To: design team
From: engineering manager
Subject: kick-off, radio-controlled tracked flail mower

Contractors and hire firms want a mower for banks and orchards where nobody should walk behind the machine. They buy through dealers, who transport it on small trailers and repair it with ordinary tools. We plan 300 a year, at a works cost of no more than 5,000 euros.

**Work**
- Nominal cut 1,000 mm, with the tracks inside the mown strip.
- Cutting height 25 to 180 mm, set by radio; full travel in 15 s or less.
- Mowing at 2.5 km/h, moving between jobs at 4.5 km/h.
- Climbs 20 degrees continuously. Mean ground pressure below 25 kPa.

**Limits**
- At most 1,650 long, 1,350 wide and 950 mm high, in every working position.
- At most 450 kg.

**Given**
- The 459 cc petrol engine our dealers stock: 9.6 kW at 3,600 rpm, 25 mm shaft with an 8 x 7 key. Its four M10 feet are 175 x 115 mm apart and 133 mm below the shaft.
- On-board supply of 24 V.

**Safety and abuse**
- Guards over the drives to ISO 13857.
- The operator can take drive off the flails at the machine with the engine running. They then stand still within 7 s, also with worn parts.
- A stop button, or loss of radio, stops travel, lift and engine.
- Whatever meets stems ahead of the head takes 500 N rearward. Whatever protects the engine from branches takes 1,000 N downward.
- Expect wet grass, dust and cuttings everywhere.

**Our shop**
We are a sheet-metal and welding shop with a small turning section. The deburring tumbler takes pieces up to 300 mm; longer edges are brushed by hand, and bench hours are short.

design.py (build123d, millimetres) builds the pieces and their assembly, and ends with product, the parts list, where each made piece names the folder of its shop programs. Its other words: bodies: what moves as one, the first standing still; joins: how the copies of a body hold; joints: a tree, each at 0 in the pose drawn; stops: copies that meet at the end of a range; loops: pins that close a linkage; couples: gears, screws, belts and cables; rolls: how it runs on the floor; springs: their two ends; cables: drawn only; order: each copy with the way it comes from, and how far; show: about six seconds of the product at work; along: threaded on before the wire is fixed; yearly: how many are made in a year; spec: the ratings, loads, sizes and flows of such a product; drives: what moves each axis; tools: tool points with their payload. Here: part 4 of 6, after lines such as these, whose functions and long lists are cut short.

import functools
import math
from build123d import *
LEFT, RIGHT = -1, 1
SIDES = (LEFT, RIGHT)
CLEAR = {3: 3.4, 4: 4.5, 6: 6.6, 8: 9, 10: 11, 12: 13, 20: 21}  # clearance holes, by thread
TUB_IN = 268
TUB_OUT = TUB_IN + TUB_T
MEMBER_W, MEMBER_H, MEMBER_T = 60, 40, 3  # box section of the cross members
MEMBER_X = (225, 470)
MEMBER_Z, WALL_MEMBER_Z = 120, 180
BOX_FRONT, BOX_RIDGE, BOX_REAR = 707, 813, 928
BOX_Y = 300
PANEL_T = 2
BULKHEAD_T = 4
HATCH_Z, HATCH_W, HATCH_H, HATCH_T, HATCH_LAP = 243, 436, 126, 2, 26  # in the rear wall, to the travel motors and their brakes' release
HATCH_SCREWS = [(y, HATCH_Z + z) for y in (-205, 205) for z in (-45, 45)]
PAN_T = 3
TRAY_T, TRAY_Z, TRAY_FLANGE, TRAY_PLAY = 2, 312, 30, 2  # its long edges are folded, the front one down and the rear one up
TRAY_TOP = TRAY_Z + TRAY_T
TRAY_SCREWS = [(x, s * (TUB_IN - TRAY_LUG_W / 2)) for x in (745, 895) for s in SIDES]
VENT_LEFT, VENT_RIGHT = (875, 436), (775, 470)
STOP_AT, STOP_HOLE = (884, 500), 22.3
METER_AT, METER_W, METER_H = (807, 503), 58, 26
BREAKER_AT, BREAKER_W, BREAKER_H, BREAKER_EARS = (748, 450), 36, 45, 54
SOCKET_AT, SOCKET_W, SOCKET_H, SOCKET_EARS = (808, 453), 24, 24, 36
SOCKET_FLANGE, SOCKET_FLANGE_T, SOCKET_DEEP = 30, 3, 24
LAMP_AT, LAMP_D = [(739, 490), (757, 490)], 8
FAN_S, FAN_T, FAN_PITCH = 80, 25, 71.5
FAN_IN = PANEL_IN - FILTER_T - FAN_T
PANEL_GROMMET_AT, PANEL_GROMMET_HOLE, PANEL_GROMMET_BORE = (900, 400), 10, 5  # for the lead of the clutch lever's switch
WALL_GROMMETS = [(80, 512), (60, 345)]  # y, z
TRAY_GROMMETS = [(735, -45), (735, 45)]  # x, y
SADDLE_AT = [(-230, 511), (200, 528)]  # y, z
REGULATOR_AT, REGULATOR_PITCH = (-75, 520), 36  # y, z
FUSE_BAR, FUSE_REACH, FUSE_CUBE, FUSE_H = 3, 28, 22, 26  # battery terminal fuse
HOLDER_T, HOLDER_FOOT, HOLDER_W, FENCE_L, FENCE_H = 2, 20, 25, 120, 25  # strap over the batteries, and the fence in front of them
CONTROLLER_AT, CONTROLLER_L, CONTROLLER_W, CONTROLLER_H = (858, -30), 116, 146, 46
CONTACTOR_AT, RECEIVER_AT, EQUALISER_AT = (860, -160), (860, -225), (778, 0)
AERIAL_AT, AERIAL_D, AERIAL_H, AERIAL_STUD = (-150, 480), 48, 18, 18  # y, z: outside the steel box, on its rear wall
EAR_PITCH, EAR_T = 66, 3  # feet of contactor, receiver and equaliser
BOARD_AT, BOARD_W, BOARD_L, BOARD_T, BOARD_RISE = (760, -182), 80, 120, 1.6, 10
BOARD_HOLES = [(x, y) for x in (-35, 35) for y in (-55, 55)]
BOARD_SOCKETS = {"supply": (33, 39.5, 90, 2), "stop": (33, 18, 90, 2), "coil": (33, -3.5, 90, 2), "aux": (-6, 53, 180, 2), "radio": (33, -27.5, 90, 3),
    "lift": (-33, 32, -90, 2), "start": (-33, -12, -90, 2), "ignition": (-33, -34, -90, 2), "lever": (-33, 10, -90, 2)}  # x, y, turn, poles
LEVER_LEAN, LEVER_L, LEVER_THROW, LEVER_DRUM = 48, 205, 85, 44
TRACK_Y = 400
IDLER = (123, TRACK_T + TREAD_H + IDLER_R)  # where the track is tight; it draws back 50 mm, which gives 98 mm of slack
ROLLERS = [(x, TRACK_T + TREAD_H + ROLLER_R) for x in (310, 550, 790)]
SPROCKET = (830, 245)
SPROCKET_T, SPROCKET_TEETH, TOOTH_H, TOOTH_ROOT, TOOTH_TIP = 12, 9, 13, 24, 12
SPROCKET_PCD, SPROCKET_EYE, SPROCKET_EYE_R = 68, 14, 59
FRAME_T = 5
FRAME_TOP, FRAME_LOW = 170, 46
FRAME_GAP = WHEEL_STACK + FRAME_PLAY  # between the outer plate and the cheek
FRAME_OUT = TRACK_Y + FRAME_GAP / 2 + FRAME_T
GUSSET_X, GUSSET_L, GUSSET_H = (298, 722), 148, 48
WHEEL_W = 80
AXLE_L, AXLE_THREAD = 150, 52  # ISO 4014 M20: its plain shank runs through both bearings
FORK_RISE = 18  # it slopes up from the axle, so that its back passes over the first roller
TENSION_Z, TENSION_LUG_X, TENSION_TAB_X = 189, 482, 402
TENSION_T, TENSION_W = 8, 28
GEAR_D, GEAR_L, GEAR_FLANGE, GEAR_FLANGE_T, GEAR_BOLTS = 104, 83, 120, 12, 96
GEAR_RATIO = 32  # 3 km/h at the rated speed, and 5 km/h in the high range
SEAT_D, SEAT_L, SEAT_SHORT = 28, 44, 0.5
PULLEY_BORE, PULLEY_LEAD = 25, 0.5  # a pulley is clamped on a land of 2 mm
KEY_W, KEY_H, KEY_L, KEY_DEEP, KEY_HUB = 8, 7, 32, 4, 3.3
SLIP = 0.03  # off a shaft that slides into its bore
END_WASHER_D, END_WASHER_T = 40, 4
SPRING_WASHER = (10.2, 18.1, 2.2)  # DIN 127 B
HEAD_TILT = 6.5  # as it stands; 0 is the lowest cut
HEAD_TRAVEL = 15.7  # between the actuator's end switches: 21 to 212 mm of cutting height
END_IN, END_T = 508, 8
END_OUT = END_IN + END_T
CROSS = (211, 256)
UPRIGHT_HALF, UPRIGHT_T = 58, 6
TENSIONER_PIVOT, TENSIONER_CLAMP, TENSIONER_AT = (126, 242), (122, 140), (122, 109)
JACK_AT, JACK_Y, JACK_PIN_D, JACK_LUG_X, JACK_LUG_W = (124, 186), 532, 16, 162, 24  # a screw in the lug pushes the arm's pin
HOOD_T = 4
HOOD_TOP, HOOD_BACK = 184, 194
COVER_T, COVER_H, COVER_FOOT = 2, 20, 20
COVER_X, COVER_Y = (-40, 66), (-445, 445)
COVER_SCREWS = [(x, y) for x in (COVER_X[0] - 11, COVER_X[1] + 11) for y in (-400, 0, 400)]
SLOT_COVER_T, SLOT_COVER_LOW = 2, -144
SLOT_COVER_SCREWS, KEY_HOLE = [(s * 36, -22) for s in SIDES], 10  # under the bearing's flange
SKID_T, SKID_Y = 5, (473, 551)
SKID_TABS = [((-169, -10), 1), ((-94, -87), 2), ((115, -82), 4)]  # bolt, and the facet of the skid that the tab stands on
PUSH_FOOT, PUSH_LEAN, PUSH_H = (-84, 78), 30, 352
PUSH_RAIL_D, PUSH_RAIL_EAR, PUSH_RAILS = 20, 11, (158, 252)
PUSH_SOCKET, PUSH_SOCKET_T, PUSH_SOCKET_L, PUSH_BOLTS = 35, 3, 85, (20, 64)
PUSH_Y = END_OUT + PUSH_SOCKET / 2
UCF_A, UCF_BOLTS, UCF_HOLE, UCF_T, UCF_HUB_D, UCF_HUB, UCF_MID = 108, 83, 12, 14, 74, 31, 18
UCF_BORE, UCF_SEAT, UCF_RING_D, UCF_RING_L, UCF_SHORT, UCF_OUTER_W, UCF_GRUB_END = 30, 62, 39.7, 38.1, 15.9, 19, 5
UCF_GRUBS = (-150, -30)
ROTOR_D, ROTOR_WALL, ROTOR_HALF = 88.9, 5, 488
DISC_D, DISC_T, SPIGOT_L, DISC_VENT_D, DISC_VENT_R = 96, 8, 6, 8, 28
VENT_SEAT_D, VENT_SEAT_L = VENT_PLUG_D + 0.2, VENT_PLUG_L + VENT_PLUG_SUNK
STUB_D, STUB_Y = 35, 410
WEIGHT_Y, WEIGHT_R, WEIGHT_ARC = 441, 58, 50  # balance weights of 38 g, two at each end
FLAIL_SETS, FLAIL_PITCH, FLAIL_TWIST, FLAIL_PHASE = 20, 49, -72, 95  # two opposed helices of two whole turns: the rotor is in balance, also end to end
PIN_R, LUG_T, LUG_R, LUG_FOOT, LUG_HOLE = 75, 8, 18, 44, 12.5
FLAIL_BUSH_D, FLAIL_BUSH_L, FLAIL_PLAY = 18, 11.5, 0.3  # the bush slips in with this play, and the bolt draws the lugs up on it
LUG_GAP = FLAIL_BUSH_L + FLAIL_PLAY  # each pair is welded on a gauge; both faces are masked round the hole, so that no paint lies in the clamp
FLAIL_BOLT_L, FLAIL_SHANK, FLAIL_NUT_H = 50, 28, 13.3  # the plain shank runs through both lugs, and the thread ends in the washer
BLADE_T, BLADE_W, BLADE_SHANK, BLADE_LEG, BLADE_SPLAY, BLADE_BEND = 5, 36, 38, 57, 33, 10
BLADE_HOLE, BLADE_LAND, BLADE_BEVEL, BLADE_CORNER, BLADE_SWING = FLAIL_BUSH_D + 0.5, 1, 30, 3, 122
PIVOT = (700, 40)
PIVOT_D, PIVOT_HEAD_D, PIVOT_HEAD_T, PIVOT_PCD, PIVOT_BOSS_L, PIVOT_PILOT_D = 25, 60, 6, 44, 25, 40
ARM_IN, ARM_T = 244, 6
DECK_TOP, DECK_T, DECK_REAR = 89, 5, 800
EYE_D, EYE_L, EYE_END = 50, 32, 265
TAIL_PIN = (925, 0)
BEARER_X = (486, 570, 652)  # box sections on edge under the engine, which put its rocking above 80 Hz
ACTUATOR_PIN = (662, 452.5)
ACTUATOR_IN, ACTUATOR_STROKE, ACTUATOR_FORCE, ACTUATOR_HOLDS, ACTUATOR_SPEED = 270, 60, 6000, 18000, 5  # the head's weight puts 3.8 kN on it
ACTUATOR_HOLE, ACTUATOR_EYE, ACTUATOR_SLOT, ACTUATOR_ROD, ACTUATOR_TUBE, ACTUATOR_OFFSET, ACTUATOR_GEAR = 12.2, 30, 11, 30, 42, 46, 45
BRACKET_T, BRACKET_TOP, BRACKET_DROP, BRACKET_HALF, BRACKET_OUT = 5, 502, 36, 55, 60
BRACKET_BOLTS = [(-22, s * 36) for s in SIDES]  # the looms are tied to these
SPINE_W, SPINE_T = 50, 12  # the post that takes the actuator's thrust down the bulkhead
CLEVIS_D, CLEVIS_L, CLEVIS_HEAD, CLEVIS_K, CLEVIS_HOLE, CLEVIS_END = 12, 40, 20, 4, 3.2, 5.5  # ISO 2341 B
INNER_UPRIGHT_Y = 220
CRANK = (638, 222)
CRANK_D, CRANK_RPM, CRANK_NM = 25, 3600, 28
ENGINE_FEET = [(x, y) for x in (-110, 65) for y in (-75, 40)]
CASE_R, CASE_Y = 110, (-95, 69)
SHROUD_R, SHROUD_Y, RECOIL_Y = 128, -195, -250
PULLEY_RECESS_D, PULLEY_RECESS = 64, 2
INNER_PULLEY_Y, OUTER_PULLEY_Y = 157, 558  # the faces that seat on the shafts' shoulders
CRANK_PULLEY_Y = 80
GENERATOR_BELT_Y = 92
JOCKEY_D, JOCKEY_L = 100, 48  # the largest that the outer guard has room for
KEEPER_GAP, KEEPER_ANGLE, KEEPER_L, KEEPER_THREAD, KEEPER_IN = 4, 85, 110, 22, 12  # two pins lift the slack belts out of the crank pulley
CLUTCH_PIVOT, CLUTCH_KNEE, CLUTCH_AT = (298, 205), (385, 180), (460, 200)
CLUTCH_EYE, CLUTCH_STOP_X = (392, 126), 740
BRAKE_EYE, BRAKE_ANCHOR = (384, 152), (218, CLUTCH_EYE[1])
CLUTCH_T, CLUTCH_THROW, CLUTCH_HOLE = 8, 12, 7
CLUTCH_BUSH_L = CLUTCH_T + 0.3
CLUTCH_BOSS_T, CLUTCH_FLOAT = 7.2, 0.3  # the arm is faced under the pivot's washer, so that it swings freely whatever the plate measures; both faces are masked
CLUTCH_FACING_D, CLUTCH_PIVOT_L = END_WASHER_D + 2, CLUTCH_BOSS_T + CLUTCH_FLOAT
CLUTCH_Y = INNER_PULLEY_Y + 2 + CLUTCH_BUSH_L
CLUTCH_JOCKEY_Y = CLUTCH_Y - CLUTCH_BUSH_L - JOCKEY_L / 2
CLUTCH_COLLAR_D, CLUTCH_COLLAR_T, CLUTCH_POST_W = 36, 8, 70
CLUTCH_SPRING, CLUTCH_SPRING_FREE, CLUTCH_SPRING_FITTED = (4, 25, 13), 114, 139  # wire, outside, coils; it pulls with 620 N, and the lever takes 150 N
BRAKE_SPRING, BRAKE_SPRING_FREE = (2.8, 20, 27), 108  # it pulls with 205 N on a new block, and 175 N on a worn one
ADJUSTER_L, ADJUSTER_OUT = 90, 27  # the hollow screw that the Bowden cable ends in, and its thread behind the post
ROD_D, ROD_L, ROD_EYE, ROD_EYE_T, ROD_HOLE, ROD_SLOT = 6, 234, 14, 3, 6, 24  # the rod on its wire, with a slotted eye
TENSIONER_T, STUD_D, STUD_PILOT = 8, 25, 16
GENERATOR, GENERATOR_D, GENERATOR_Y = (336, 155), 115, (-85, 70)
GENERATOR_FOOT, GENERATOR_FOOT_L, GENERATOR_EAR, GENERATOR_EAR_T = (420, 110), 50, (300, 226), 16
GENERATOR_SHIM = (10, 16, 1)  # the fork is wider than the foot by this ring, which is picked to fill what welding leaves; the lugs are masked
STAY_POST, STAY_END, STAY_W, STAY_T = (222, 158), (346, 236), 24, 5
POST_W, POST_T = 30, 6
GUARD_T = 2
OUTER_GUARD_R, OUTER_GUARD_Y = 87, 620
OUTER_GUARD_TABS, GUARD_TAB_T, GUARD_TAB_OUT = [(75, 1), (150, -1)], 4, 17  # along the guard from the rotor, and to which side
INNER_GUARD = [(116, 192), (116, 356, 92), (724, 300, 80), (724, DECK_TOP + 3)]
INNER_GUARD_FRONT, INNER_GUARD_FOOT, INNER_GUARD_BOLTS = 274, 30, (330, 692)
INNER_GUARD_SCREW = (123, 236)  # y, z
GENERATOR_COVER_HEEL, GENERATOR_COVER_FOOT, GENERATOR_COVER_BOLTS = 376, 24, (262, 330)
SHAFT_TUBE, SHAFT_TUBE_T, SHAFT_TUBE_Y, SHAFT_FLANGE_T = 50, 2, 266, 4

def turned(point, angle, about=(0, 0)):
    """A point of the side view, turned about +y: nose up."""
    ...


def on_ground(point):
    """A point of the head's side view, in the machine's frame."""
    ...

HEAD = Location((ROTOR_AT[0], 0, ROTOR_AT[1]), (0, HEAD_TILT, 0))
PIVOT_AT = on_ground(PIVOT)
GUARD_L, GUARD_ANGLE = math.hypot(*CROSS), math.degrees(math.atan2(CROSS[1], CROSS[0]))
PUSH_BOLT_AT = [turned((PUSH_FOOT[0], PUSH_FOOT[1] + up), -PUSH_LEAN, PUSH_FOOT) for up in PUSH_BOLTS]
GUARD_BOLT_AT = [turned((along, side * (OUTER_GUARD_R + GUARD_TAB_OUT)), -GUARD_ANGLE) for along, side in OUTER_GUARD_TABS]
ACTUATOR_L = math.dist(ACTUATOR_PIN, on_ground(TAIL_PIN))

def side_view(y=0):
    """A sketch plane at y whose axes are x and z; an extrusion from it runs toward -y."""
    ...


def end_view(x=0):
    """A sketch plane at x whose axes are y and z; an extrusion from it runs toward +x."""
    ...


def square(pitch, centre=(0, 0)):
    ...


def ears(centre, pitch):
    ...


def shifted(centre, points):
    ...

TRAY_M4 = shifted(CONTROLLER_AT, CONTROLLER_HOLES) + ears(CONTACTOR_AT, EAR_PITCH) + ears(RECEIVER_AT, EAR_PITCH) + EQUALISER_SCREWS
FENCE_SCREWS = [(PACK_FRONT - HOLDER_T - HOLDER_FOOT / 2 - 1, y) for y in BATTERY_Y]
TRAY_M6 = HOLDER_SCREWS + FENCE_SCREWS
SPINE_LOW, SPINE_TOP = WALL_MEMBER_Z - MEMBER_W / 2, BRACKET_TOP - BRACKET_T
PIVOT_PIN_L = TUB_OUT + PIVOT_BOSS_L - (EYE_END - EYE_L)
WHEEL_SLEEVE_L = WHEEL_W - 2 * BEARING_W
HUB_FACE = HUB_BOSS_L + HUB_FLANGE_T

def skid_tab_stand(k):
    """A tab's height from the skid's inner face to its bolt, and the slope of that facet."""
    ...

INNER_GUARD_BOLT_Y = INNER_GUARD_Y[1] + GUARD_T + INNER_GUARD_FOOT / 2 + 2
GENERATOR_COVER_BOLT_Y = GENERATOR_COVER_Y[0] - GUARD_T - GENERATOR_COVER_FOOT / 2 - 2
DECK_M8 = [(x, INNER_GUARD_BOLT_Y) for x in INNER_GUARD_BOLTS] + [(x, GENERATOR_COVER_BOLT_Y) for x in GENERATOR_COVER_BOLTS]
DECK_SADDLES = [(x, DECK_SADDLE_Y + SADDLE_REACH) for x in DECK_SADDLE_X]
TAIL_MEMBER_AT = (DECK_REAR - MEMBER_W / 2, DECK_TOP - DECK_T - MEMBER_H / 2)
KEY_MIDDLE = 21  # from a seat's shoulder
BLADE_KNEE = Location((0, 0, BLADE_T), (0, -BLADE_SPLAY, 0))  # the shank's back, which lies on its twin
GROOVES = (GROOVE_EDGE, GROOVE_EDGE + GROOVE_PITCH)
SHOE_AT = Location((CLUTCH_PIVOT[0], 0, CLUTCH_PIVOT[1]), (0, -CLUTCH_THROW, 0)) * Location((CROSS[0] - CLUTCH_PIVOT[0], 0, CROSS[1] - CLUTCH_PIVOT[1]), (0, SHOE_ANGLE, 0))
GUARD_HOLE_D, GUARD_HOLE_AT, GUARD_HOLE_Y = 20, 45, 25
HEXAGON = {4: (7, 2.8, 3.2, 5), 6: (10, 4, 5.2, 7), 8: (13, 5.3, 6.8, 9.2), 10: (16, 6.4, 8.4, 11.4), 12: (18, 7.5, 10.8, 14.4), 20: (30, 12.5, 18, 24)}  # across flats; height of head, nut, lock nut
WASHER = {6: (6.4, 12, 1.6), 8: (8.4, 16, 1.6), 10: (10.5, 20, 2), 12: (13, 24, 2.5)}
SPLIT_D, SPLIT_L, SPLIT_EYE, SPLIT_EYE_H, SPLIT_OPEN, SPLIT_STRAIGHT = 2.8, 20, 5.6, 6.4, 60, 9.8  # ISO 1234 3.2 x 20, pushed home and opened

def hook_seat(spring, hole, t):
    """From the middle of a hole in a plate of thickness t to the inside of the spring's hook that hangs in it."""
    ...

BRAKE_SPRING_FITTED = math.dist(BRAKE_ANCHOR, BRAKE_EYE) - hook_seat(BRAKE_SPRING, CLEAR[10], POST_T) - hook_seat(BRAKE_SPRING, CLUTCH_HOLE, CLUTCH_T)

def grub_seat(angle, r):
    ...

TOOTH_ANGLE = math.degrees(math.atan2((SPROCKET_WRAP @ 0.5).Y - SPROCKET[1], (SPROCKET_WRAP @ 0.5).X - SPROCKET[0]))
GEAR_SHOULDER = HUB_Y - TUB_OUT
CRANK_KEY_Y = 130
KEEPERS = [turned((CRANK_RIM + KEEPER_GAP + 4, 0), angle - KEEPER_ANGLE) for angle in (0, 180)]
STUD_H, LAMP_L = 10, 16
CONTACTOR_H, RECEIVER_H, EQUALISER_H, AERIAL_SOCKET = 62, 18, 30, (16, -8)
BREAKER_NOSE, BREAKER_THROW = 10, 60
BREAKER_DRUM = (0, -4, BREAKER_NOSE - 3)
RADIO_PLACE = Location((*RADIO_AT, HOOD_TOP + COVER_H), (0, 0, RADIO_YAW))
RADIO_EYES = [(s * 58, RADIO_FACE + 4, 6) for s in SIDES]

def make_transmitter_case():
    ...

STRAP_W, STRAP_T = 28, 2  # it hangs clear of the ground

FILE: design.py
STRAP = [((-86, -476, 206), (1, 0, 0)), ((-90, -515, 198), (1, 0, 0)), ((-82, -545, 168), (1, 0, 0.3)), ((-58, -570, 95), (1, 0, 0.3)),
    ((-42, -584, 20), (1, 0, 0.2)), ((-30, -586, -60), (1, -0.4, 0.1)),
         ((-14, -584, -135), (0.6, -1, 0)), ((25, -582, -172), (0, -1, 0)), ((100, -582, -172), (0, -1, 0)), ((146, -580, -120), (-0.5, -1, 0)),
             ((118, -566, -20), (-0.3, -1, 0)), ((86, -546, 90), (-0.7, -1, 0)),
         ((64, -534, 175), (-1, -0.3, -0.2)), ((46, -515, 208), (-1, 0, 0))]


def make_transmitter_strap():
    first, last = [(RADIO_PLACE * Pos(eye)).position for eye in RADIO_EYES]
    line = Edge.make_spline([first, *[Vector(at) for at, _ in STRAP], last])
    stations = [(0, STRAP[0][1]), *[(line.param_at_point(Vector(at)), way) for at, way in STRAP], (1, STRAP[-1][1])]
    with BuildPart() as strap:
        for along, way in stations:
            ahead = line % along
            with BuildSketch(Plane(line @ along, x_dir=Vector(way) - ahead * ahead.dot(Vector(way)), z_dir=ahead)):
                Rectangle(STRAP_W, STRAP_T)
        loft()
        add(RADIO_PLACE * make_transmitter_case(), mode=Mode.SUBTRACT)
    return strap.part


# ---------------------------------------------------------------- assembly, in the order of work

PLACES, BODIES, JOINS, JOINTS, COUPLES, FASTENERS = {}, {"chassis": []}, [], [], [], {}
HERE = Location()
UP, DOWN, FRONT, REAR = (0, 0, 1), (0, 0, -1), (-1, 0, 0), (1, 0, 0)
SIDE_NAME = {LEFT: "left", RIGHT: "right"}


def out(side):
    return 0, side, 0


def across(point, y, side, turn=0):
    """A place at a point of the side view whose z looks to that side."""
    return Location(Plane((point[0], y, point[1]), x_dir=REAR, z_dir=out(side))) * Rot(0, 0, turn)


def lift(z):
    return Pos(0, 0, z)


def under(z):
    """A place z below another, that looks down."""
    return Location((0, 0, -z), (180, 0, 0))


def key_seat(d, middle):
    return Location(Plane((d / 2 - KEY_DEEP, 0, middle), x_dir=UP, z_dir=REAR))


def numbers(vector):
    return [round(v, 4) for v in vector]


class Bench:
    """The machine, or a part of it that is built aside. Places and ways are given in its frame."""

    def __init__(self, name, body, frame=HERE):
        self.name, self.body, self.frame, self.steps = name, body, frame, []

    def point(self, at):
        return numbers((self.frame * Pos(at)).position)

    def way(self, way):
        return numbers((self.frame * Pos(way)).position - self.frame.position)

    def copy(self, name, at=HERE, body=None):
        PLACES.setdefault(name, []).append(self.frame * at)
        label = f"{name}-{len(PLACES[name])}"
        BODIES.setdefault(body or self.body, []).append(label)
        return label

    def step(self, copies, way, travel=None):
        """way is a direction with its travel, or a list of moves."""
        move = {"from": self.way(way), "travel": travel} if travel else {"path": [self.way(leg) for leg in way]}
        self.steps.append({"put": copies, **move} if self.steps else {"put": copies})
        return copies

    def put(self, name, at, way=UP, travel=None, body=None, join=None, to=()):
        copies = self.step([self.copy(name, place, body) for place in (at if isinstance(at, list) else [at])], way, travel)
        JOINS.extend([one, other, join] for one in copies for other in to)
        return copies if isinstance(at, list) else copies[0]

    def weld(self, name, at, way, travel, *to):
        return self.put(name, at, way, travel, join="weld", to=to)

    def push(self, name, seats, travel, body=None, join=None, to=(), then=()):
        """Copies that come in along their seats' z; then is the rest of their way out."""
        way = Plane(seats[0]).z_dir
        return self.put(name, seats, *(([way * travel, *then], None) if then else (way, travel)), body, join, to)

    def take(self, other, way, travel=None):
        self.steps.append({"group": other.name, "steps": other.steps})
        self.step(["@" + other.name], way, travel)

    def fit(self, name, at):
        copy = self.copy(name, at)
        self.steps.append({"put": [copy], "in_place": "wound"})  # belts and tracks are endless, and are worked over their wheels while slack
        return copy

    def standard(self, kind, size, seats, travel, body=None, join=None, to=(), then=()):
        name = f"{kind} {size}"
        FASTENERS[name] = f"{STANDARDS.get(kind) or ('ISO7380' if int(size[1:].split('x')[0]) > 4 else 'ISO7045')} {size}"
        return self.push(name, seats, travel, body, join, to, then)

    def weld_nut(self, d, seats, plate):
        JOINS.extend([plate, nut, "weld"] for nut in self.push(f"Weld nut M{d}", seats, 20))

    def clevis(self, point, fork, body):
        """A clevis pin through a fork, with its washer and split pin."""
        seat = across(point, fork / 2, RIGHT)
        self.push("Clevis pin", [seat], CLEVIS_L + 5, body)
        self.standard("Washer", f"M{CLEVIS_D}", [seat * under(fork)], 15, body)
        split = self.copy("Split pin", seat * Location((0, SPLIT_STRAIGHT / 2 - 0.1, CLEVIS_END - CLEVIS_L), (-90, 0, 0)), body)
        self.steps.append({"put": [split], "in_place": "opened"})

    def screw(self, kind, d, length, seats, washer=False, body=None, then=()):
        """Screws that have no lock nut or spring washer are set with thread locker."""
        if washer:
            self.standard("Washer", f"M{d}", seats, 15, body, then=then)
        return self.standard(kind, f"M{d}x{length}", [seat * lift(WASHER[d][2] if washer else 0) for seat in seats], length + 2, body, then=then)

    def nut(self, d, seats, washer=False, body=None, then=(), travel=None):
        if washer:
            self.standard("Washer", f"M{d}", seats, 25, body, then=then)
        return self.standard("Lock nut", f"M{d}", [seat * lift(WASHER[d][2] if washer else 0) for seat in seats], travel or HEXAGON[d][3] + 8, body, then=then)

    def through(self, d, length, seats, grip, washer=False, body=None, then=()):
        """Bolts through a grip, with lock nuts."""
        self.screw("Bolt", d, length, seats, body=body, then=then)
        return self.nut(d, [seat * under(grip) for seat in seats], washer, body, then)

    def keyed(self, name, d, key_at, hub, body):
        """A hub on a keyed seat."""
        self.push("Key", [hub * key_seat(d, key_at)], 20, body)
        return self.push(name, [hub], 2 * SEAT_L, body)[0]

    def end_bolt(self, seat, body):
        self.push("End washer", [seat], 60, body)
        self.push("Spring washer", [seat * lift(END_WASHER_T)], 60, body)
        self.screw("Bolt", 10, 25, [seat * lift(END_WASHER_T + SPRING_WASHER[2])], body=body)

    def hinge(self, name, on, point, y=0, way=RIGHT, **more):
        JOINTS.append({"name": name, "type": "hinge", "on": on, "moves": name, "at": self.point((point[0], y, point[1])), "axis": list(out(way)), **more})


STANDARDS = {"Bolt": "ISO4017", "Countersunk screw": "ISO10642", "Set screw": "ISO4026", "Nut": "ISO4032", "Lock nut": "ISO10511", "Washer": "ISO7089",
"Clinch nut": "CLINCH", "Standoff": "STANDOFF"}
machine = Bench("machine", "chassis")

# Chassis weldment
tub = {LEFT: machine.put("Tub side left", HERE, UP, 1)}
wall_member = across((BOX_FRONT + BULKHEAD_T + MEMBER_H / 2, WALL_MEMBER_Z), -TUB_IN, RIGHT, -90)
members = machine.weld("Cross member", [*[across((x, MEMBER_Z), -TUB_IN, RIGHT) for x in MEMBER_X], wall_member], out(RIGHT), 50, tub[LEFT])
tub[RIGHT] = machine.weld("Tub side right", HERE, out(RIGHT), 50, *members)
for s in SIDES:
    machine.weld_nut(10, [across(at, s * TUB_IN, -s) for at in square(GEAR_BOLTS, SPROCKET)], tub[s])
bulkhead = machine.weld("Bulkhead", Pos(BOX_FRONT, 0, 0), UP, 320, *tub.values(), members[-1])
pan = machine.weld("Rear pan", HERE, REAR, 300, bulkhead, *tub.values())
REAR_WALL = Location(end_view(BOX_REAR))
machine.weld_nut(6, [REAR_WALL * Pos(at) * under(PAN_T) for at in HATCH_SCREWS], pan)
for s in SIDES:
    machine.weld("Tray lug", [Pos(x, y, TRAY_Z) for x, y in TRAY_SCREWS if y * s > 0], UP, 300, tub[s])
panels = {s: machine.weld(name, Pos(0, s * (BOX_Y - PANEL_T / 2), 0), out(s), 90, bulkhead, pan, tub[s]) for s, name in ((LEFT, "Control panel"), (RIGHT, "Vent panel"))}
bracket = machine.weld("Actuator bracket", Pos(BOX_FRONT, 0, BRACKET_TOP), UP, 120, bulkhead)
spine = machine.weld("Actuator post", Pos(BOX_FRONT - SPINE_T / 2, 0, SPINE_LOW), [(-80, 0, 0), (0, 0, 420)], None, bulkhead, bracket)
machine.weld("Actuator rib", HERE, [(-80, 0, 0), (0, 0, 150)], None, spine, bracket)
frames, bosses = {}, {}
for s in SIDES:
    bosses[s] = machine.weld("Pivot boss", across(PIVOT_AT, s * TUB_OUT, s), out(s), 120, tub[s])
    frames[s] = machine.weld(f"Track frame {SIDE_NAME[s]}", HERE, out(s), 120, tub[s])
    cheek = machine.weld("Frame cheek", Pos(0, s * (TRACK_Y - (FRAME_GAP + FRAME_T) / 2), 0), DOWN, 150, frames[s])
    machine.weld("Frame web", [Location((x, s * TUB_OUT, FRAME_TOP - FRAME_T), (0, 0, 90 - s * 90)) for x in MEMBER_X], DOWN, 150, frames[s], cheek, tub[s])
    machine.weld("Frame gusset", [Location((x, s * TUB_OUT, FRAME_TOP), (0, 0, 90 - s * 90)) for x in GUSSET_X], out(s), 200, frames[s], tub[s])
    machine.weld("Tension lug", Pos(TENSION_LUG_X, s * TRACK_Y, TENSION_Z), UP, 220, frames[s])


def wheel(name, body, point, side, spacer, way):
    """A wheel with its bearings, between two spacers on a through bolt."""
    bench, y = Bench(body, "chassis"), side * TRACK_Y
    rim = bench.put(name, across(point, y, RIGHT), UP, 1, body)
    for s in SIDES:
        seat = across(point, y + s * WHEEL_SLEEVE_L / 2, s)
        if s == RIGHT:
            bench.put("Wheel sleeve", seat * lift(-WHEEL_SLEEVE_L), out(s), WHEEL_W)
        rings = bench.step([bench.copy("Wheel bearing outer ring", seat, body), bench.copy("Wheel bearing inner ring", seat)], out(s), 25)
        JOINS.append([rings[0], rim, "press"])
    machine.take(bench, way, 220)
    machine.put(spacer, [across(point, y + s * WHEEL_W / 2, s) for s in SIDES], way, 140)
    head = across(point, side * FRAME_OUT, side)
    machine.push("Axle bolt", [head], AXLE_L + 5)
    grip = FRAME_GAP + 2 * FRAME_T
    machine.nut(20, [head * under(grip)], travel=AXLE_L - grip + 3)
    machine.hinge(body, "chassis", point, y, LEFT)
    return rim


# Running gear
wheels, sprockets, gear_motors = {}, {}, {}
for s in SIDES:
    side, y = SIDE_NAME[s], s * TRACK_Y
    fork = Bench(f"{side} fork", "chassis")
    bar = fork.weld("Tension bar", Pos(0, y, 0), REAR, 50, fork.put("Tension fork", Location((IDLER[0], y, IDLER[1]), (0, -FORK_RISE, 0)), UP, 1))
    fork.weld("Tension tab", Pos(TENSION_TAB_X, y, TENSION_Z), UP, 50, bar)
    machine.take(fork, DOWN, 200)
    # The fork slides the idler along its slot to tension the track; it is drawn set and clamped
    wheels[s] = {f"{side} idler": wheel("Idler", f"{side} idler", IDLER, s, "Idler spacer", FRONT)}
    for k, point in enumerate(ROLLERS, 1):
        wheels[s][f"{side} roller {k}"] = wheel("Roller", f"{side} roller {k}", point, s, "Roller spacer", DOWN)
    lug, tab = [Location((x, y, TENSION_Z), (0, 90, 0)) for x in (TENSION_LUG_X, TENSION_TAB_X)]
    FASTENERS["Nut M12"] = "ISO4032 M12"
    machine.put("Nut M12", [lug * under(TENSION_T / 2), tab * lift(TENSION_T / 2)], out(s), 100)
    machine.screw("Bolt", 12, 120, [lug * lift(TENSION_T / 2)])
    machine.standard("Nut", "M12", [tab * under(TENSION_T / 2)], 45, then=[(0, 100 * s, 0)])

    flange, body = across(SPROCKET, s * TUB_OUT, s), f"{side} sprocket"
    output = flange * Rot(0, 0, -s * TOOTH_ANGLE)
    gear_motors[s] = machine.step([machine.copy("Gearbox", flange), machine.copy("Gearbox shaft", output, body), machine.copy("Travel motor", flange),
                                   machine.copy("Travel motor rotor", flange, f"{side} motor"), machine.copy("Travel brake", flange)], out(s), 450)
    machine.screw("Bolt", 10, 25, [flange * Pos(*at, GEAR_FLANGE_T) for at in square(GEAR_BOLTS)], then=[(0, 200 * s, 0)])
    hub = output * lift(GEAR_SHOULDER)
    machine.keyed("Sprocket hub", SEAT_D, KEY_MIDDLE, hub, body)
    sprockets[s] = machine.put("Sprocket", hub * lift(HUB_FACE), [(0, 15 * s, 0), (0, 0, 30), (0, 80 * s, 0)], body=body)
    machine.end_bolt(hub * lift(SEAT_L), body)
    machine.screw("Bolt", 10, 25, [hub * lift(HUB_FACE + SPROCKET_T) * at for at in PolarLocations(SPROCKET_PCD / 2, 4, 45)], body=body)
    machine.hinge(body, "chassis", SPROCKET, y, LEFT)
    machine.hinge(f"{side} motor", "chassis", SPROCKET, s * (TUB_OUT - GEAR_L), LEFT)
    COUPLES.append({"follows": f"{side} motor", "drive": body, "ratio": GEAR_RATIO, "between": [gear_motors[s][3], gear_motors[s][1]], "unit": True})

machine.through(8, 20, [Pos(BOX_FRONT + x, y, BRACKET_TOP) * under(BRACKET_T) for x, y in BRACKET_BOLTS], BRACKET_T, washer=True)

# Hood and cradle weldment
head = Bench("head", "cradle", HEAD)
plates = {LEFT: head.put("End plate left", Pos(0, -END_IN - END_T / 2, 0), UP, 1)}
hood = head.weld("Hood", HERE, out(RIGHT), 50, plates[LEFT])
head.weld_nut(6, [Pos(x, y, HOOD_TOP) * under(HOOD_T) for x, y in COVER_SCREWS], hood)
lip = head.weld("Front lip", HERE, FRONT, 80, plates[LEFT], hood)
beam = head.weld("Hood beam", HERE, REAR, 150, plates[LEFT], hood)
plates[RIGHT] = head.weld("End plate right", Pos(0, END_IN + END_T / 2, 0), out(RIGHT), 50, hood, lip, beam)
deck = head.weld("Deck", HERE, UP, 250, beam)
head.weld_nut(8, [Pos(x, y, DECK_TOP) * under(DECK_T) for x, y in DECK_M8], deck)
tail = head.weld("Tail member", across(TAIL_MEMBER_AT, -ARM_IN, RIGHT), DOWN, 80, deck)
head.weld("Tail plate", HERE, out(RIGHT), ARM_IN + 20, tail, deck)
bearers = head.weld("Engine bearer", [across((x, DECK_TOP - DECK_T - MEMBER_W / 2), -ARM_IN, RIGHT, -90) for x in BEARER_X], DOWN, 100, deck)
eyes = {}
for s in SIDES:
    arm = head.weld("Cradle arm", Pos(0, s * (ARM_IN + ARM_T / 2), 0), UP, 250, beam, deck, tail, *bearers)
    eyes[s] = head.weld("Cradle eye", across(PIVOT, s * (EYE_END - EYE_L), s), out(s), 60, arm)
    head.weld("Push socket", Location((PUSH_FOOT[0], s * PUSH_Y, PUSH_FOOT[1]), (0, -PUSH_LEAN, 0)), out(s), 50, plates[s])
head.weld("Inner upright", Pos(0, INNER_UPRIGHT_Y - UPRIGHT_T / 2, 0), UP, 250, deck, beam)
foot_y = (GENERATOR_Y[1] - GENERATOR_FOOT_L - GENERATOR_SHIM[2] - POST_T, GENERATOR_Y[1] + POST_T)
stay_y, clutch_lug_y = GENERATOR_Y[1] - GENERATOR_EAR_T, CLUTCH_Y + CLUTCH_T + CLUTCH_FLOAT / 2
CLUTCH_LINE = (CLUTCH_Y + CLUTCH_T / 2, CLUTCH_EYE[1])
head.weld("Generator lug", [Pos(GENERATOR_FOOT[0], y + POST_T / 2, GENERATOR_FOOT[1]) for y in (foot_y[0], GENERATOR_Y[1])], UP, 250, deck)
head.weld("Deck lug", [Pos(BRAKE_ANCHOR[0], *CLUTCH_LINE), Location((CLUTCH_STOP_X, *CLUTCH_LINE), (0, 0, 90))], UP, 250, deck)

head.weld("Deck post", Pos(STAY_POST[0], stay_y + POST_T / 2, STAY_POST[1]), UP, 250, deck)
head.weld("Clutch post", Pos(CLUTCH_PIVOT[0], clutch_lug_y + CLUTCH_COLLAR_T + POST_T / 2, CLUTCH_PIVOT[1]), UP, 250, deck)
head.weld("Jack lug", Pos(JACK_LUG_X, JACK_Y, JACK_AT[1]), out(RIGHT), 50, plates[RIGHT])
guard_screw = Location((INNER_GUARD[0][0], *INNER_GUARD_SCREW), (0, -90, 0))
head.weld_nut(8, [guard_screw * under(GUARD_T + POST_T)], head.weld("Guard post", HERE, UP, 180, beam))
for s in SIDES:
    head.push("Pivot bush", [across(PIVOT, s * EYE_END, s)], 40, join="press", to=[eyes[s]])
skid_bolts = {s: [across(at, s * END_IN, -s) for at, _ in SKID_TABS] for s in SIDES}
for s in SIDES:
    head.screw("Countersunk screw", 10, 30, skid_bolts[s])
    head.screw("Countersunk screw", 10, 40, [across(at, s * END_IN, -s) for at in square(UCF_BOLTS)])
head.push("Cable saddle", [Pos(x, y, DECK_TOP) for x, y in DECK_SADDLES], 30)
head.screw("Screw", 6, 16, [Pos(x, y, DECK_TOP) * under(DECK_T) for x, y in DECK_SADDLES])

# Rotor and flails
rotor = Bench("rotor", "rotor", HEAD)
tube, discs = rotor.put("Rotor tube", across((0, 0), 0, RIGHT), UP, 1), {}
for s in SIDES:
    end = Bench(f"{SIDE_NAME[s]} stub", "rotor", HEAD)
    stub = end.put(f"Stub {SIDE_NAME[s]}", across((0, 0), s * STUB_Y, s), UP, 1)
    discs[s] = end.weld("Wrap disc", across((0, 0), s * ROTOR_HALF, s), out(s), 130, stub, tube)
    end.weld("Rotor diaphragm", across((0, 0), s * STUB_Y, s), out(-s), 20, stub, tube)
    rotor.take(end, out(s), 100)
STATIONS = [((k - (FLAIL_SETS - 1) / 2) * FLAIL_PITCH, FLAIL_PHASE + k % 2 * 180 + k // 2 * FLAIL_TWIST) for k in range(FLAIL_SETS)]
for y, angle in STATIONS:
    rotor.weld("Flail lug", [Location((0, y + s * (LUG_GAP + LUG_T) / 2, 0), (0, angle, 0)) for s in SIDES], (Rot(0, angle, 0) * Pos(DOWN)).position, 80, tube)
for s in SIDES:
    rotor.weld("Vent plug", across((0, 0), s * ROTOR_HALF, s) * Pos(0, DISC_VENT_R, DISC_T - VENT_SEAT_L), out(s), 30, discs[s])
# The welded and sealed rotor is straightened on its journals and balanced in two planes to G16, by setting each pair of weights round the tube.
# The weights are drawn opposite, where they cancel
for s, (_, angle) in zip(SIDES, (STATIONS[0], STATIONS[-1])):
    for turn in (angle, angle + 180):
        rotor.weld("Balance weight", Location((0, s * WEIGHT_Y, 0), (0, turn, 0)), (Rot(0, turn, 0) * Pos(DOWN)).position, 80, tube)
BLADE_EYE = (BLADE_KNEE * Pos(-BLADE_SHANK, 0, 0)).inverse()
FLUNG = {}  # each flail's swing from where it hangs to where the turning rotor holds it
for k, (y, angle) in enumerate(sorted(STATIONS, key=lambda station: (station[0] < 0, -abs(station[0]))), 1):  # from each end to the middle
    pin, hang = turned((0, -PIN_R), angle), max(-BLADE_SWING, min(BLADE_SWING, (180 - HEAD_TILT - angle) % 360 - 180))
    x, z = turned((0, -1), angle + hang)
    pair = Bench(f"flail {k}", "rotor", HEAD)
    pair.put("Flail bush", across(pin, y - FLAIL_BUSH_L / 2, RIGHT), UP, 1)
    for s in SIDES:
        body = f"flail {k} {SIDE_NAME[s]}"
        pair.put("Flail blade", Location(Plane((pin[0], y + s * (LUG_GAP - 2 * BLADE_T) / 6, pin[1]), x_dir=(x, 0, z), z_dir=out(-s))) * BLADE_EYE, out(s), 20, body)
        pair.hinge(body, "rotor", pin, y, slack=True)
        FLUNG[body] = round(-hang, 1)
    outward = (Rot(0, angle, 0) * Pos(0, 0, -150)).position
    rotor.take(pair, [outward])
    inward = LEFT if y > 0 else RIGHT  # each bolt draws out toward the middle, so that flails are changed in the hood
    seat = across(pin, y + inward * (LUG_GAP / 2 + LUG_T), inward)
    rotor.push("Flail bolt", [seat], FLAIL_BOLT_L + 2, then=[(0, 35 * inward, 0), outward])
    for name, grip in (("Flail washer", 0), ("Flail nut", WASHER[12][2])):
        rotor.push(name, [seat * under(LUG_GAP + 2 * LUG_T + grip)], FLAIL_BOLT_L - FLAIL_SHANK + 3, then=[outward])
for s in SIDES:
    cover = Bench(f"{SIDE_NAME[s]} slot cover", "cradle", HEAD)
    sheet = cover.put("Slot cover", Pos(0, s * (END_IN - SLOT_COVER_T / 2), 0), UP, 1)
    cover.standard("Clinch nut", "M6", [across(at, s * (END_IN - SLOT_COVER_T), -s) for at in SLOT_COVER_SCREWS], 15, join="press", to=[sheet])
    rotor.take(cover, out(s), 120)
head.take(rotor, DOWN, 360)
for s in SIDES:
    head.screw("Countersunk screw", 6, 16, [across(at, s * END_OUT, s) for at in SLOT_COVER_SCREWS])
head.hinge("rotor", "cradle", (0, 0))


def flange_bearing(point, y, side, body):
    """A UCF206 unit on a wall at y, with its grease nipple upward."""
    seat = across(point, y, side, 90 - side * 90)
    unit = [head.copy("Flange bearing housing", seat), head.copy("Flange bearing outer ring", seat), head.copy("Flange bearing inner ring", seat, body)]
    head.step(unit, out(side), 100)
    return seat, unit[0]


def bolt_bearing(seat, wall=0, length=None):
    """Bolts through the wall, unless they stand in it already, and their nuts."""
    if length:
        head.screw("Bolt", 10, length, [seat * Pos(at) * under(wall) for at in square(UCF_BOLTS)])
    head.nut(10, [seat * Pos(*at, UCF_T) for at in square(UCF_BOLTS)], washer=True)


def lock_bearing(seat, body):
    for angle in UCF_GRUBS:
        head.standard("Set screw", "M6x6", [seat * grub_seat(angle, (UCF_BORE - SLIP) / 2 + 6)], 40, body)


for s in SIDES:
    seat, housing = flange_bearing((0, 0), s * END_OUT, s, "rotor")
    bolt_bearing(seat)
    lock_bearing(seat, "rotor")
    if s == LEFT:
        head.push("Bearing cap", [seat], 50, join="snap", to=[housing])

# Cross shaft
inner_seat, _ = flange_bearing(CROSS, INNER_UPRIGHT_Y, RIGHT, "cross shaft")
bolt_bearing(inner_seat, UPRIGHT_T, 35)
sleeve = Bench("shaft tube", "cradle", HEAD)
sleeve.weld("Shaft tube", across(CROSS, SHAFT_TUBE_Y, RIGHT), out(LEFT), 50, sleeve.put("Shaft tube flange", across(CROSS, END_IN, LEFT), UP, 1))
head.take(sleeve, UP, 150)
shaft = across(CROSS, INNER_PULLEY_Y, RIGHT)
head.push("Cross shaft", [shaft], 450, "cross shaft")
outer_seat, _ = flange_bearing(CROSS, END_OUT, RIGHT, "cross shaft")
bolt_bearing(outer_seat, END_T + SHAFT_FLANGE_T, 45)
for seat in (inner_seat, outer_seat):
    lock_bearing(seat, "cross shaft")
head.hinge("cross shaft", "cradle", CROSS)

# Rotor belts and pulleys; the jack screw swings the tensioner in its slot, and it is drawn set and clamped
tensioner = Bench("tensioner", "cradle", HEAD)
arm = tensioner.put("Tensioner arm", Pos(0, END_OUT + TENSIONER_T / 2, 0), UP, 1)
tensioner.weld("Tensioner stud", across(TENSIONER_AT, END_OUT + TENSIONER_T, RIGHT), out(RIGHT), 20, arm)
tensioner.weld("Jack pin", across(JACK_AT, END_OUT + 1, RIGHT), out(RIGHT), 20, arm)
head.take(tensioner, out(RIGHT), 120)
head.screw("Bolt", 8, 20, [across(at, END_OUT + TENSIONER_T, RIGHT) for at in (TENSIONER_PIVOT, TENSIONER_CLAMP)], washer=True)
FASTENERS["Nut M10"] = "ISO4032 M10"
jack = Location((JACK_AT[0] + JACK_PIN_D / 2, JACK_Y, JACK_AT[1]), (0, 90, 0))
head.put("Nut M10", Location((JACK_LUG_X + TENSIONER_T / 2, JACK_Y, JACK_AT[1]), (0, 90, 0)), out(RIGHT), 100)
head.screw("Bolt", 10, 60, [jack * lift(60)])
PULLEY_L = SEAT_L - PULLEY_RECESS
pulleys = {}
for name, point, y, s, body in (("inner", CROSS, INNER_PULLEY_Y, LEFT, "cross shaft"), ("outer", CROSS, OUTER_PULLEY_Y, RIGHT, "cross shaft"),
    ("rotor", (0, 0), OUTER_PULLEY_Y, RIGHT, "rotor")):
    pulleys[name] = head.keyed("Brake pulley" if name == "inner" else "Pulley", PULLEY_BORE, KEY_MIDDLE, across(point, y, s), body)
    head.end_bolt(across(point, y + s * PULLEY_L, s), body)


def jockey(name, point, y, body, on):
    seat = across(point, y, RIGHT)
    unit = head.step([head.copy(f"{name} hub", seat, on), head.copy(f"{name} rim", seat, body)], out(RIGHT if on == "cradle" else LEFT), 60)
    head.hinge(body, on, point, y)
    return unit[1]


rotor_belts = [head.fit("Rotor belt", Location(side_view(OUTER_PULLEY_Y + at))) for at in GROOVES]
rotor_jockey = jockey("Jockey", TENSIONER_AT, OUTER_PULLEY_Y + SEAT_L / 2, "rotor jockey", "cradle")
head.screw("Bolt", 10, 60, [across(TENSIONER_AT, OUTER_PULLEY_Y + (SEAT_L + JOCKEY_L) / 2, RIGHT)])

# Clutch arm, with the rotor's brake
SPRING_X = CLUTCH_EYE[0] + hook_seat(CLUTCH_SPRING, CLUTCH_HOLE, CLUTCH_T)
ROD_STROKE = round(math.radians(LEVER_THROW) * LEVER_DRUM, 1)
ROD_X = SPRING_X + CLUTCH_SPRING_FITTED + hook_seat(CLUTCH_SPRING, ROD_HOLE, ROD_EYE_T)
post, rod_at, spring_at = [Location((x, *CLUTCH_LINE), (0, 90, 0)) for x in (CLUTCH_STOP_X, ROD_X, SPRING_X)]
BRAKE_RISE = math.degrees(math.atan2(BRAKE_EYE[1] - BRAKE_ANCHOR[1], BRAKE_EYE[0] - BRAKE_ANCHOR[0]))
brake_spring_at = Location((BRAKE_ANCHOR[0], *CLUTCH_LINE), (0, 90 - BRAKE_RISE, 0)) * lift(hook_seat(BRAKE_SPRING, CLEAR[10], POST_T))
adjuster = Bench("adjuster", "cradle", HEAD)
adjuster.put("Cable adjuster", post * lift(POST_T / 2 + ADJUSTER_OUT), UP, 1)
adjuster.put("Nut M10", post * lift(POST_T / 2), FRONT, ADJUSTER_L)
head.take(adjuster, REAR, ADJUSTER_L)
head.standard("Nut", "M10", [post * under(POST_T / 2)], ADJUSTER_L)
head.put("Cable rod", rod_at, [(-ADJUSTER_L - 5, 0, 0), (0, 0, 200)], body="cable rod")
clutch, in_line = Bench("clutch", "clutch arm", HEAD), Pos(0, CLUTCH_LINE[0], 0)
to_drum = (SHOE_AT * Pos(FRONT)).position - SHOE_AT.position
shoe = clutch.weld("Brake shoe", in_line * SHOE_AT, to_drum, 30, clutch.put("Clutch arm", in_line, UP, 1))
brake_block = clutch.put("Brake block", in_line * SHOE_AT, to_drum, 30, join="glue", to=[shoe])
clutch.put("Clutch pivot", across(CLUTCH_PIVOT, clutch_lug_y, LEFT), out(RIGHT), 20, "cradle")
head.take(clutch, [(60, 0, 0), (0, 0, 250)])
pivot_face = clutch_lug_y - CLUTCH_PIVOT_L
head.push("End washer", [across(CLUTCH_PIVOT, pivot_face, LEFT)], 60)
head.through(10, 40, [across(CLUTCH_PIVOT, pivot_face - END_WASHER_T, LEFT)], END_WASHER_T + CLUTCH_PIVOT_L + CLUTCH_COLLAR_T + POST_T)
brake_spring = head.put("Brake spring", brake_spring_at, out(LEFT), 80)
head.put("Clutch bush", across(CLUTCH_AT, CLUTCH_Y, LEFT), out(LEFT), 60, "clutch arm")
clutch_jockey = jockey("Clutch jockey", CLUTCH_AT, CLUTCH_JOCKEY_Y, "clutch jockey", "clutch arm")
head.through(10, 80, [across(CLUTCH_AT, CLUTCH_JOCKEY_Y - JOCKEY_L / 2, LEFT)], JOCKEY_L + CLUTCH_BUSH_L + CLUTCH_T, body="clutch arm")
JOINTS.append({"name": "cable rod", "type": "slide", "on": "cradle", "moves": "cable rod", "at": head.point((CLUTCH_STOP_X, *CLUTCH_LINE)),
    "axis": head.way(REAR), "range": [-ROD_STROKE, 0]})
head.hinge("clutch arm", "cradle", CLUTCH_PIVOT, CLUTCH_Y, range=[0, CLUTCH_THROW])  # from lying in the belts to lying on the drum
STOPS = [{"joint": "clutch arm", "at": CLUTCH_THROW, "between": [brake_block, pulleys["inner"]]}]

# Generator; it slides in its lugs and its stay, and is drawn set and clamped
generator = head.step([head.copy("Generator", Pos(GENERATOR[0], 0, GENERATOR[1])), head.copy("Generator rotor", across(GENERATOR, 0, RIGHT), "generator")], UP, 250)
head.put("Generator shim", across(GENERATOR_FOOT, foot_y[0] + POST_T, RIGHT), REAR, 60)
head.through(10, 80, [across(GENERATOR_FOOT, foot_y[1], RIGHT)], foot_y[1] - foot_y[0], washer=True)
head.put("Generator stay", Pos(0, stay_y - STAY_T / 2, 0), UP, 200)
head.through(10, 25, [across(STAY_POST, stay_y - STAY_T, LEFT)], STAY_T + POST_T)
head.screw("Bolt", 8, 20, [across(GENERATOR_EAR, stay_y - STAY_T, LEFT)], washer=True)
head.hinge("generator", "cradle", GENERATOR)

# The clutch spring is hooked in with the lever let go, and is drawn pulled
clutch_spring = head.put("Clutch spring", spring_at, out(RIGHT), 80, "clutch arm")
SPRINGS = [{"copy": copy, "from": [start, head.point(at.position)], "to": [end, head.point((at * lift(fitted)).position)]} for copy, at, fitted, start, end in (
    (clutch_spring, spring_at, CLUTCH_SPRING_FITTED, "clutch arm", "cable rod"), (brake_spring, brake_spring_at, BRAKE_SPRING_FITTED, "cradle", "clutch arm"))]


def deck_guard(name, plate, bolts, y):
    guard = Bench(name.lower(), "cradle", HEAD)
    guard.weld(f"{name} band", HERE, out(LEFT if y > 0 else RIGHT), 20, guard.put(f"{name} {plate}", HERE, UP, 1))
    head.take(guard, UP, 450)
    head.screw("Bolt", 8, 16, [Pos(x, y, DECK_TOP + GUARD_T) for x in bolts])


deck_guard("Generator cover", "face", GENERATOR_COVER_BOLTS, GENERATOR_COVER_BOLT_Y)

# Engine, with its pulley
engine = Bench("engine", "cradle", HEAD)
ENGINE_AT, crank = Pos(CRANK[0], 0, CRANK[1]), across(CRANK, 0, RIGHT)
engine_parts = [engine.copy(f"Engine {name}", ENGINE_AT) for name in ("block", "valve cover", "shroud", "tank", "air cleaner", "muffler", "starter", "switch box")]
engine_parts += [engine.copy("Engine recoil", across(CRANK, SHROUD_Y, LEFT, 180)), engine.copy("Engine crankshaft", crank, "crankshaft")]
engine.step(engine_parts, UP, 1)
pulleys["crank"] = engine.keyed("Crank pulley", CRANK_D, CRANK_KEY_Y - CRANK_PULLEY_Y, crank * lift(CRANK_PULLEY_Y), "crankshaft")
engine.end_bolt(crank * lift(INNER_PULLEY_Y), "crankshaft")
head.take(engine, UP, 300)
head.screw("Bolt", 10, 25, [Pos(CRANK[0] + x, y, DECK_TOP) * under(DECK_T) for x, y in ENGINE_FEET], washer=True)
head.hinge("crankshaft", "cradle", CRANK)
generator_belt = head.fit("Generator belt", Location(side_view(GENERATOR_BELT_Y)))
engine_belts = [head.fit("Engine belt", Location(side_view(INNER_PULLEY_Y - at))) for at in GROOVES]
FASTENERS["Nut M8"] = "ISO4032 M8"
for k, (x, z) in enumerate(KEEPERS, 1):
    keeper, seat = Bench(f"keeper {k}", "cradle", HEAD), across((CRANK[0] + x, CRANK[1] + z), CASE_Y[1], RIGHT)
    keeper.put("Belt keeper", seat * lift(KEEPER_L - KEEPER_IN), UP, 1)
    keeper.put("Nut M8", seat, out(LEFT), KEEPER_THREAD)
    head.take(keeper, out(RIGHT), KEEPER_L + 5)
# The first couple holds only while the clutch is in, and the jockeys run on the backs of belts that are not crossed
COUPLES += [{"follows": "cross shaft", "drive": "crankshaft", "between": [pulleys["inner"], pulleys["crank"]], "belt": engine_belts[0]},
            {"follows": "rotor", "drive": "cross shaft", "between": [pulleys["rotor"], pulleys["outer"]], "belt": rotor_belts[0]},
            {"follows": "generator", "drive": "crankshaft", "between": [generator[1], pulleys["crank"]], "belt": generator_belt},
            {"follows": "clutch jockey", "drive": "crankshaft", "between": [clutch_jockey, pulleys["crank"]], "belt": engine_belts[1], "crossed": True},
            {"follows": "rotor jockey", "drive": "cross shaft", "between": [rotor_jockey, pulleys["outer"]], "belt": rotor_belts[1], "crossed": True}]

# Guards
guard = Bench("outer guard", "cradle", HEAD * Location((CROSS[0] / 2, END_OUT, CROSS[1] / 2), (0, -GUARD_ANGLE, 0)))
halves = [guard.put("Outer guard bottom", HERE, UP, 1)]
halves.append(guard.weld("Outer guard top", Rot(0, 180, 0), REAR, 50, halves[0]))
guard.weld("Outer guard face", Pos(0, OUTER_GUARD_Y - END_OUT + GUARD_T / 2, 0), out(RIGHT), 20, *halves)
for along, s in OUTER_GUARD_TABS:
    guard.weld("Guard tab", Location((along - GUARD_L / 2, GUARD_TAB_T / 2, s * (OUTER_GUARD_R + GUARD_TAB_OUT)), (0, 90 - s * 90, 0)), (0, 0, s), 20, halves[0])
guard.push("Guard plug", [Pos(GUARD_HOLE_AT - GUARD_L / 2, GUARD_HOLE_Y, OUTER_GUARD_R)], 20, join="snap", to=[halves[0]])
head.take(guard, out(RIGHT), 120)
head.screw("Bolt", 8, 12, [across(at, END_OUT + GUARD_TAB_T, RIGHT) for at in GUARD_BOLT_AT])
deck_guard("Inner guard", "side", INNER_GUARD_BOLTS, INNER_GUARD_BOLT_Y)
head.screw("Bolt", 8, 16, [guard_screw])
cover = Bench("top cover", "cradle", HEAD)
top_cover = cover.put("Top cover", HERE, UP, 1)
cover.weld("Top cover end", [Pos(0, y - s * COVER_T / 2, 0) for y, s in zip(COVER_Y, SIDES)], DOWN, 30, top_cover)
head.take(cover, UP, 60)
head.screw("Screw", 6, 12, [Pos(x, y, HOOD_TOP + COVER_T) for x, y in COVER_SCREWS])

# Skids and push bar
for s in SIDES:
    skid = Bench(f"{SIDE_NAME[s]} skid", "cradle", HEAD)
    runner = skid.put("Skid", Pos(0, s * sum(SKID_Y) / 2, 0), UP, 1)
    for k, name in enumerate(("front", "middle", "rear")):
        (x, z), _ = SKID_TABS[k]
        skid.weld(f"Skid tab {name}", Location((x, s * (END_OUT + SKID_T / 2), z), (0, -skid_tab_stand(k)[1], 0)), out(s), 60, runner)
    head.take(skid, [(0, 25 * s, 0), (0, 0, -300)])
    head.nut(10, [seat * under(END_T + SKID_T) for seat in skid_bolts[s]], washer=True)
PUSH_UP = (Rot(0, -PUSH_LEAN, 0) * Pos(UP)).position
push_bar = Bench("push bar", "cradle", HEAD * Location(Plane((PUSH_FOOT[0], 0, PUSH_FOOT[1]), x_dir=out(RIGHT), z_dir=Vector(out(RIGHT)).cross(PUSH_UP))))
push_bar.weld("Push rail", [Location((0, up, 0), (-90, 0, 0)) for up in PUSH_RAILS], (0, -1, 0), 280, push_bar.put("Push bar", HERE, UP, 1))
head.take(push_bar, PUSH_UP, 150)
for s in SIDES:
    head.screw("Bolt", 8, 45, [across(at, s * (END_OUT + PUSH_SOCKET), s) for at in PUSH_BOLT_AT], washer=True)

# Lift actuator, on the cradle's tail
TAIL_AT = on_ground(TAIL_PIN)
ROD_WAY = Vector(TAIL_AT[0] - ACTUATOR_PIN[0], 0, TAIL_AT[1] - ACTUATOR_PIN[1]).normalized()
ACTUATOR_AT = HEAD.inverse() * Location(Plane((ACTUATOR_PIN[0], 0, ACTUATOR_PIN[1]), x_dir=ROD_WAY.cross(Vector(out(RIGHT))), z_dir=ROD_WAY))
actuator = head.step([head.copy("Actuator housing", ACTUATOR_AT, "actuator"),
    head.copy("Actuator rod", ACTUATOR_AT * lift(ACTUATOR_L - ACTUATOR_IN), "actuator rod")], UP, 100)
head.clevis(TAIL_PIN, ACTUATOR_ROD, "actuator rod")

# The cradle goes into the tub, and hangs on its pins and the actuator
machine.take(head, [(-50, 0, 0), (0, 0, 20), [1000 * v for v in head.way(FRONT)]])
for s in SIDES:
    seat = across(PIVOT_AT, s * (TUB_OUT + PIVOT_BOSS_L), s)
    over = [(0, 0, 40), (0, 200 * s, 0)]
    machine.push("Pivot pin", [seat], PIVOT_PIN_L + 5, then=over)
    machine.screw("Bolt", 6, 16, [seat * lift(PIVOT_HEAD_T) * at for at in PolarLocations(PIVOT_PCD / 2, 3)], then=over)
machine.clevis(ACTUATOR_PIN, ACTUATOR_EYE, "actuator")
machine.hinge("cradle", "chassis", PIVOT_AT, range=[-HEAD_TILT, round(HEAD_TRAVEL - HEAD_TILT, 1)], holds_by=actuator)
machine.hinge("actuator", "chassis", ACTUATOR_PIN)
JOINTS.append({"name": "actuator rod", "type": "slide", "on": "actuator", "moves": "actuator rod", "at": machine.point((TAIL_AT[0], 0, TAIL_AT[1])),
    "axis": numbers(ROD_WAY),
               "range": [round(ACTUATOR_IN - ACTUATOR_L, 1), round(ACTUATOR_IN + ACTUATOR_STROKE - ACTUATOR_L, 1)]})

# Tracks
tracks = {s: machine.fit("Track", Location(side_view(s * TRACK_Y))) for s in SIDES}
COUPLES += [{"follows": body, "drive": f"{SIDE_NAME[s]} sprocket", "between": [rim, sprockets[s]], "belt": tracks[s]} for s in SIDES for body, rim in wheels[s].items()]

# Equipment tray
tray = Bench("tray", "chassis")
sheet = tray.put("Tray", HERE, UP, 1)
for d, spots in ((4, TRAY_M4), (6, TRAY_M6)):
    tray.standard("Clinch nut", f"M{d}", [Pos(*at, TRAY_Z) * under(0) for at in spots], 15, join="press", to=[sheet])
tray.standard("Standoff", "M3x10", [Pos(*at, TRAY_Z) for at in shifted(BOARD_AT, BOARD_HOLES)], 20, join="press", to=[sheet])
tray.push("Tray grommet", [Pos(*at, TRAY_TOP) for at in TRAY_GROMMETS], 20, join="snap", to=[sheet])
BOARD_Z = TRAY_Z + BOARD_RISE
SOCKET_SEATS = {name: Location((BOARD_AT[0] + x, BOARD_AT[1] + y, BOARD_Z + BOARD_T), (0, 0, turn)) for name, (x, y, turn, _) in BOARD_SOCKETS.items()}
SEATS_BY_POLES = {poles: [SOCKET_SEATS[name] for name, socket in BOARD_SOCKETS.items() if socket[3] == poles] for poles in (2, 3)}
board = Bench("relay board", "chassis")  # it is given a conformal coat after soldering, with its sockets masked
laminate = board.put("Relay board", Pos(*BOARD_AT, BOARD_Z), UP, 1)
for poles, seats in SEATS_BY_POLES.items():
    board.push(f"Board socket {poles}P", seats, 20, join="solder", to=[laminate])
tray.take(board, UP, 40)
tray.screw("Screw", 3, 6, [Pos(*at, BOARD_Z + BOARD_T) for at in shifted(BOARD_AT, BOARD_HOLES)])
tray.step([tray.copy(name, Pos(*CONTROLLER_AT, TRAY_TOP)) for name in ("Motor controller", "Controller terminals")], UP, 80)
for name, at in (("Contactor", CONTACTOR_AT), ("Receiver", RECEIVER_AT)):
    tray.put(name, Pos(*at, TRAY_TOP), UP, 80)
tray.put("Equaliser", Location((*EQUALISER_AT, TRAY_TOP), (0, 0, 90)), UP, 80)
tray.screw("Screw", 4, 8, [Pos(*at, TRAY_TOP + EAR_T) for at in TRAY_M4])
FUSE_POST = Location((CONTACTOR_AT[0], CONTACTOR_AT[1] - 12, TRAY_TOP + CONTACTOR_H + STUD_H), (0, 0, 180))  # the contactor's live terminal
tray.put("Board fuse", FUSE_POST, UP, 80)
tray.screw("Screw", 6, 12, [FUSE_POST * lift(FUSE_BAR)])
tray.put("Battery fence", HERE, UP, 60)
tray.screw("Screw", 6, 12, [Pos(*at, TRAY_TOP + HOLDER_T) for at in FENCE_SCREWS])
machine.take(tray, UP, 260)
machine.screw("Screw", 6, 12, [Pos(*at, TRAY_TOP) for at in TRAY_SCREWS])
for poles, seats in SEATS_BY_POLES.items():
    machine.push(f"Board plug {poles}P", seats, 240)

# Rear wall
machine.put("Motor hatch", Pos(BOX_REAR, 0, 0), REAR, 60)
machine.screw("Screw", 6, 12, [REAR_WALL * Pos(*at, HATCH_T) for at in HATCH_SCREWS])
machine.push("Aerial", [REAR_WALL * Pos(AERIAL_AT)], 60)
machine.standard("Nut", "M12", [REAR_WALL * Pos(AERIAL_AT) * under(PAN_T)], 25)

# Bulkhead and control panel
WALL = Location(end_view(BOX_FRONT + BULKHEAD_T))
machine.push("Wall grommet", [WALL * Pos(at) for at in WALL_GROMMETS], 20, join="snap", to=[bulkhead])
machine.step([machine.copy(name, WALL * Pos(REGULATOR_AT)) for name in ("Regulator", "Regulator terminals")], REAR, 10)
machine.push("Cable saddle", [WALL * Pos(at) for at in SADDLE_AT], 10)
machine.screw("Screw", 6, 16, [WALL * Pos(at) * under(BULKHEAD_T) for at in SADDLE_AT + ears(REGULATOR_AT, REGULATOR_PITCH)])
PANEL = Location(side_view(-BOX_Y))
INSIDE = [(0, 40, 0), (0, 0, 200)]
# Both fans blow in through their filters and keep the box above the outside pressure. The air leaves under the lid's lips,
# and round the tray through the motor bay and its hatch. The fans' rotors are drawn standing
for s, vent in zip(SIDES, (VENT_LEFT, VENT_RIGHT)):
    fan_at, way = across(vent, s * FAN_IN, s), [(0, -20 * s, 0), (0, 0, 200)]
    machine.step([machine.copy(name, fan_at * lift(FAN_T)) for name in ("Filter frame", "Filter mat")], way)
    machine.step([machine.copy(name, fan_at) for name in ("Fan frame", "Fan rotor")], way)
    seats = [across(at, s * BOX_Y, s) for at in square(FAN_PITCH, vent)]
    machine.screw("Screw", 4, 45, seats)
    machine.nut(4, [seat * under(BOX_Y - FAN_IN) for seat in seats])
machine.push("Panel grommet", [across(PANEL_GROMMET_AT, BOX_Y, RIGHT)], 20, join="snap", to=[panels[RIGHT]])
machine.push("Charge socket", [PANEL * Pos(SOCKET_AT)], 90)
machine.screw("Screw", 4, 12, [PANEL * Pos(*at, SOCKET_FLANGE_T) for at in ears(SOCKET_AT, SOCKET_EARS)])
machine.nut(4, [PANEL * Pos(at) * under(PANEL_T) for at in ears(SOCKET_AT, SOCKET_EARS)])
drum = PANEL * Pos(BREAKER_AT) * Pos(BREAKER_DRUM)
breaker = machine.step([machine.copy("Breaker", PANEL * Pos(BREAKER_AT)), machine.copy("Breaker handle", drum * Rot(-BREAKER_THROW / 2, 0, 0), "breaker handle")], INSIDE)
JOINTS.append({"name": "breaker handle", "type": "hinge", "on": "chassis", "moves": "breaker handle", "at": numbers(drum.position), "axis": list(REAR),
    "range": [0, BREAKER_THROW], "holds_by": breaker})
machine.screw("Screw", 4, 8, [PANEL * Pos(at) for at in ears(BREAKER_AT, BREAKER_EARS)])
machine.push("Voltmeter", [PANEL * Pos(METER_AT)], 90, join="snap", to=[panels[LEFT]])
machine.push("Lamp", [PANEL * Pos(at) for at in LAMP_AT], 90)
machine.push("Lamp nut", [PANEL * Pos(at) * under(PANEL_T) for at in LAMP_AT], 25)
stop_at = PANEL * Pos(STOP_AT)
stop = machine.step([machine.copy("Stop body", stop_at), machine.copy("Stop head", stop_at, "stop button")], out(LEFT), 90)
machine.put("Stop nut", stop_at, INSIDE)
machine.put("Stop contacts", stop_at, INSIDE)
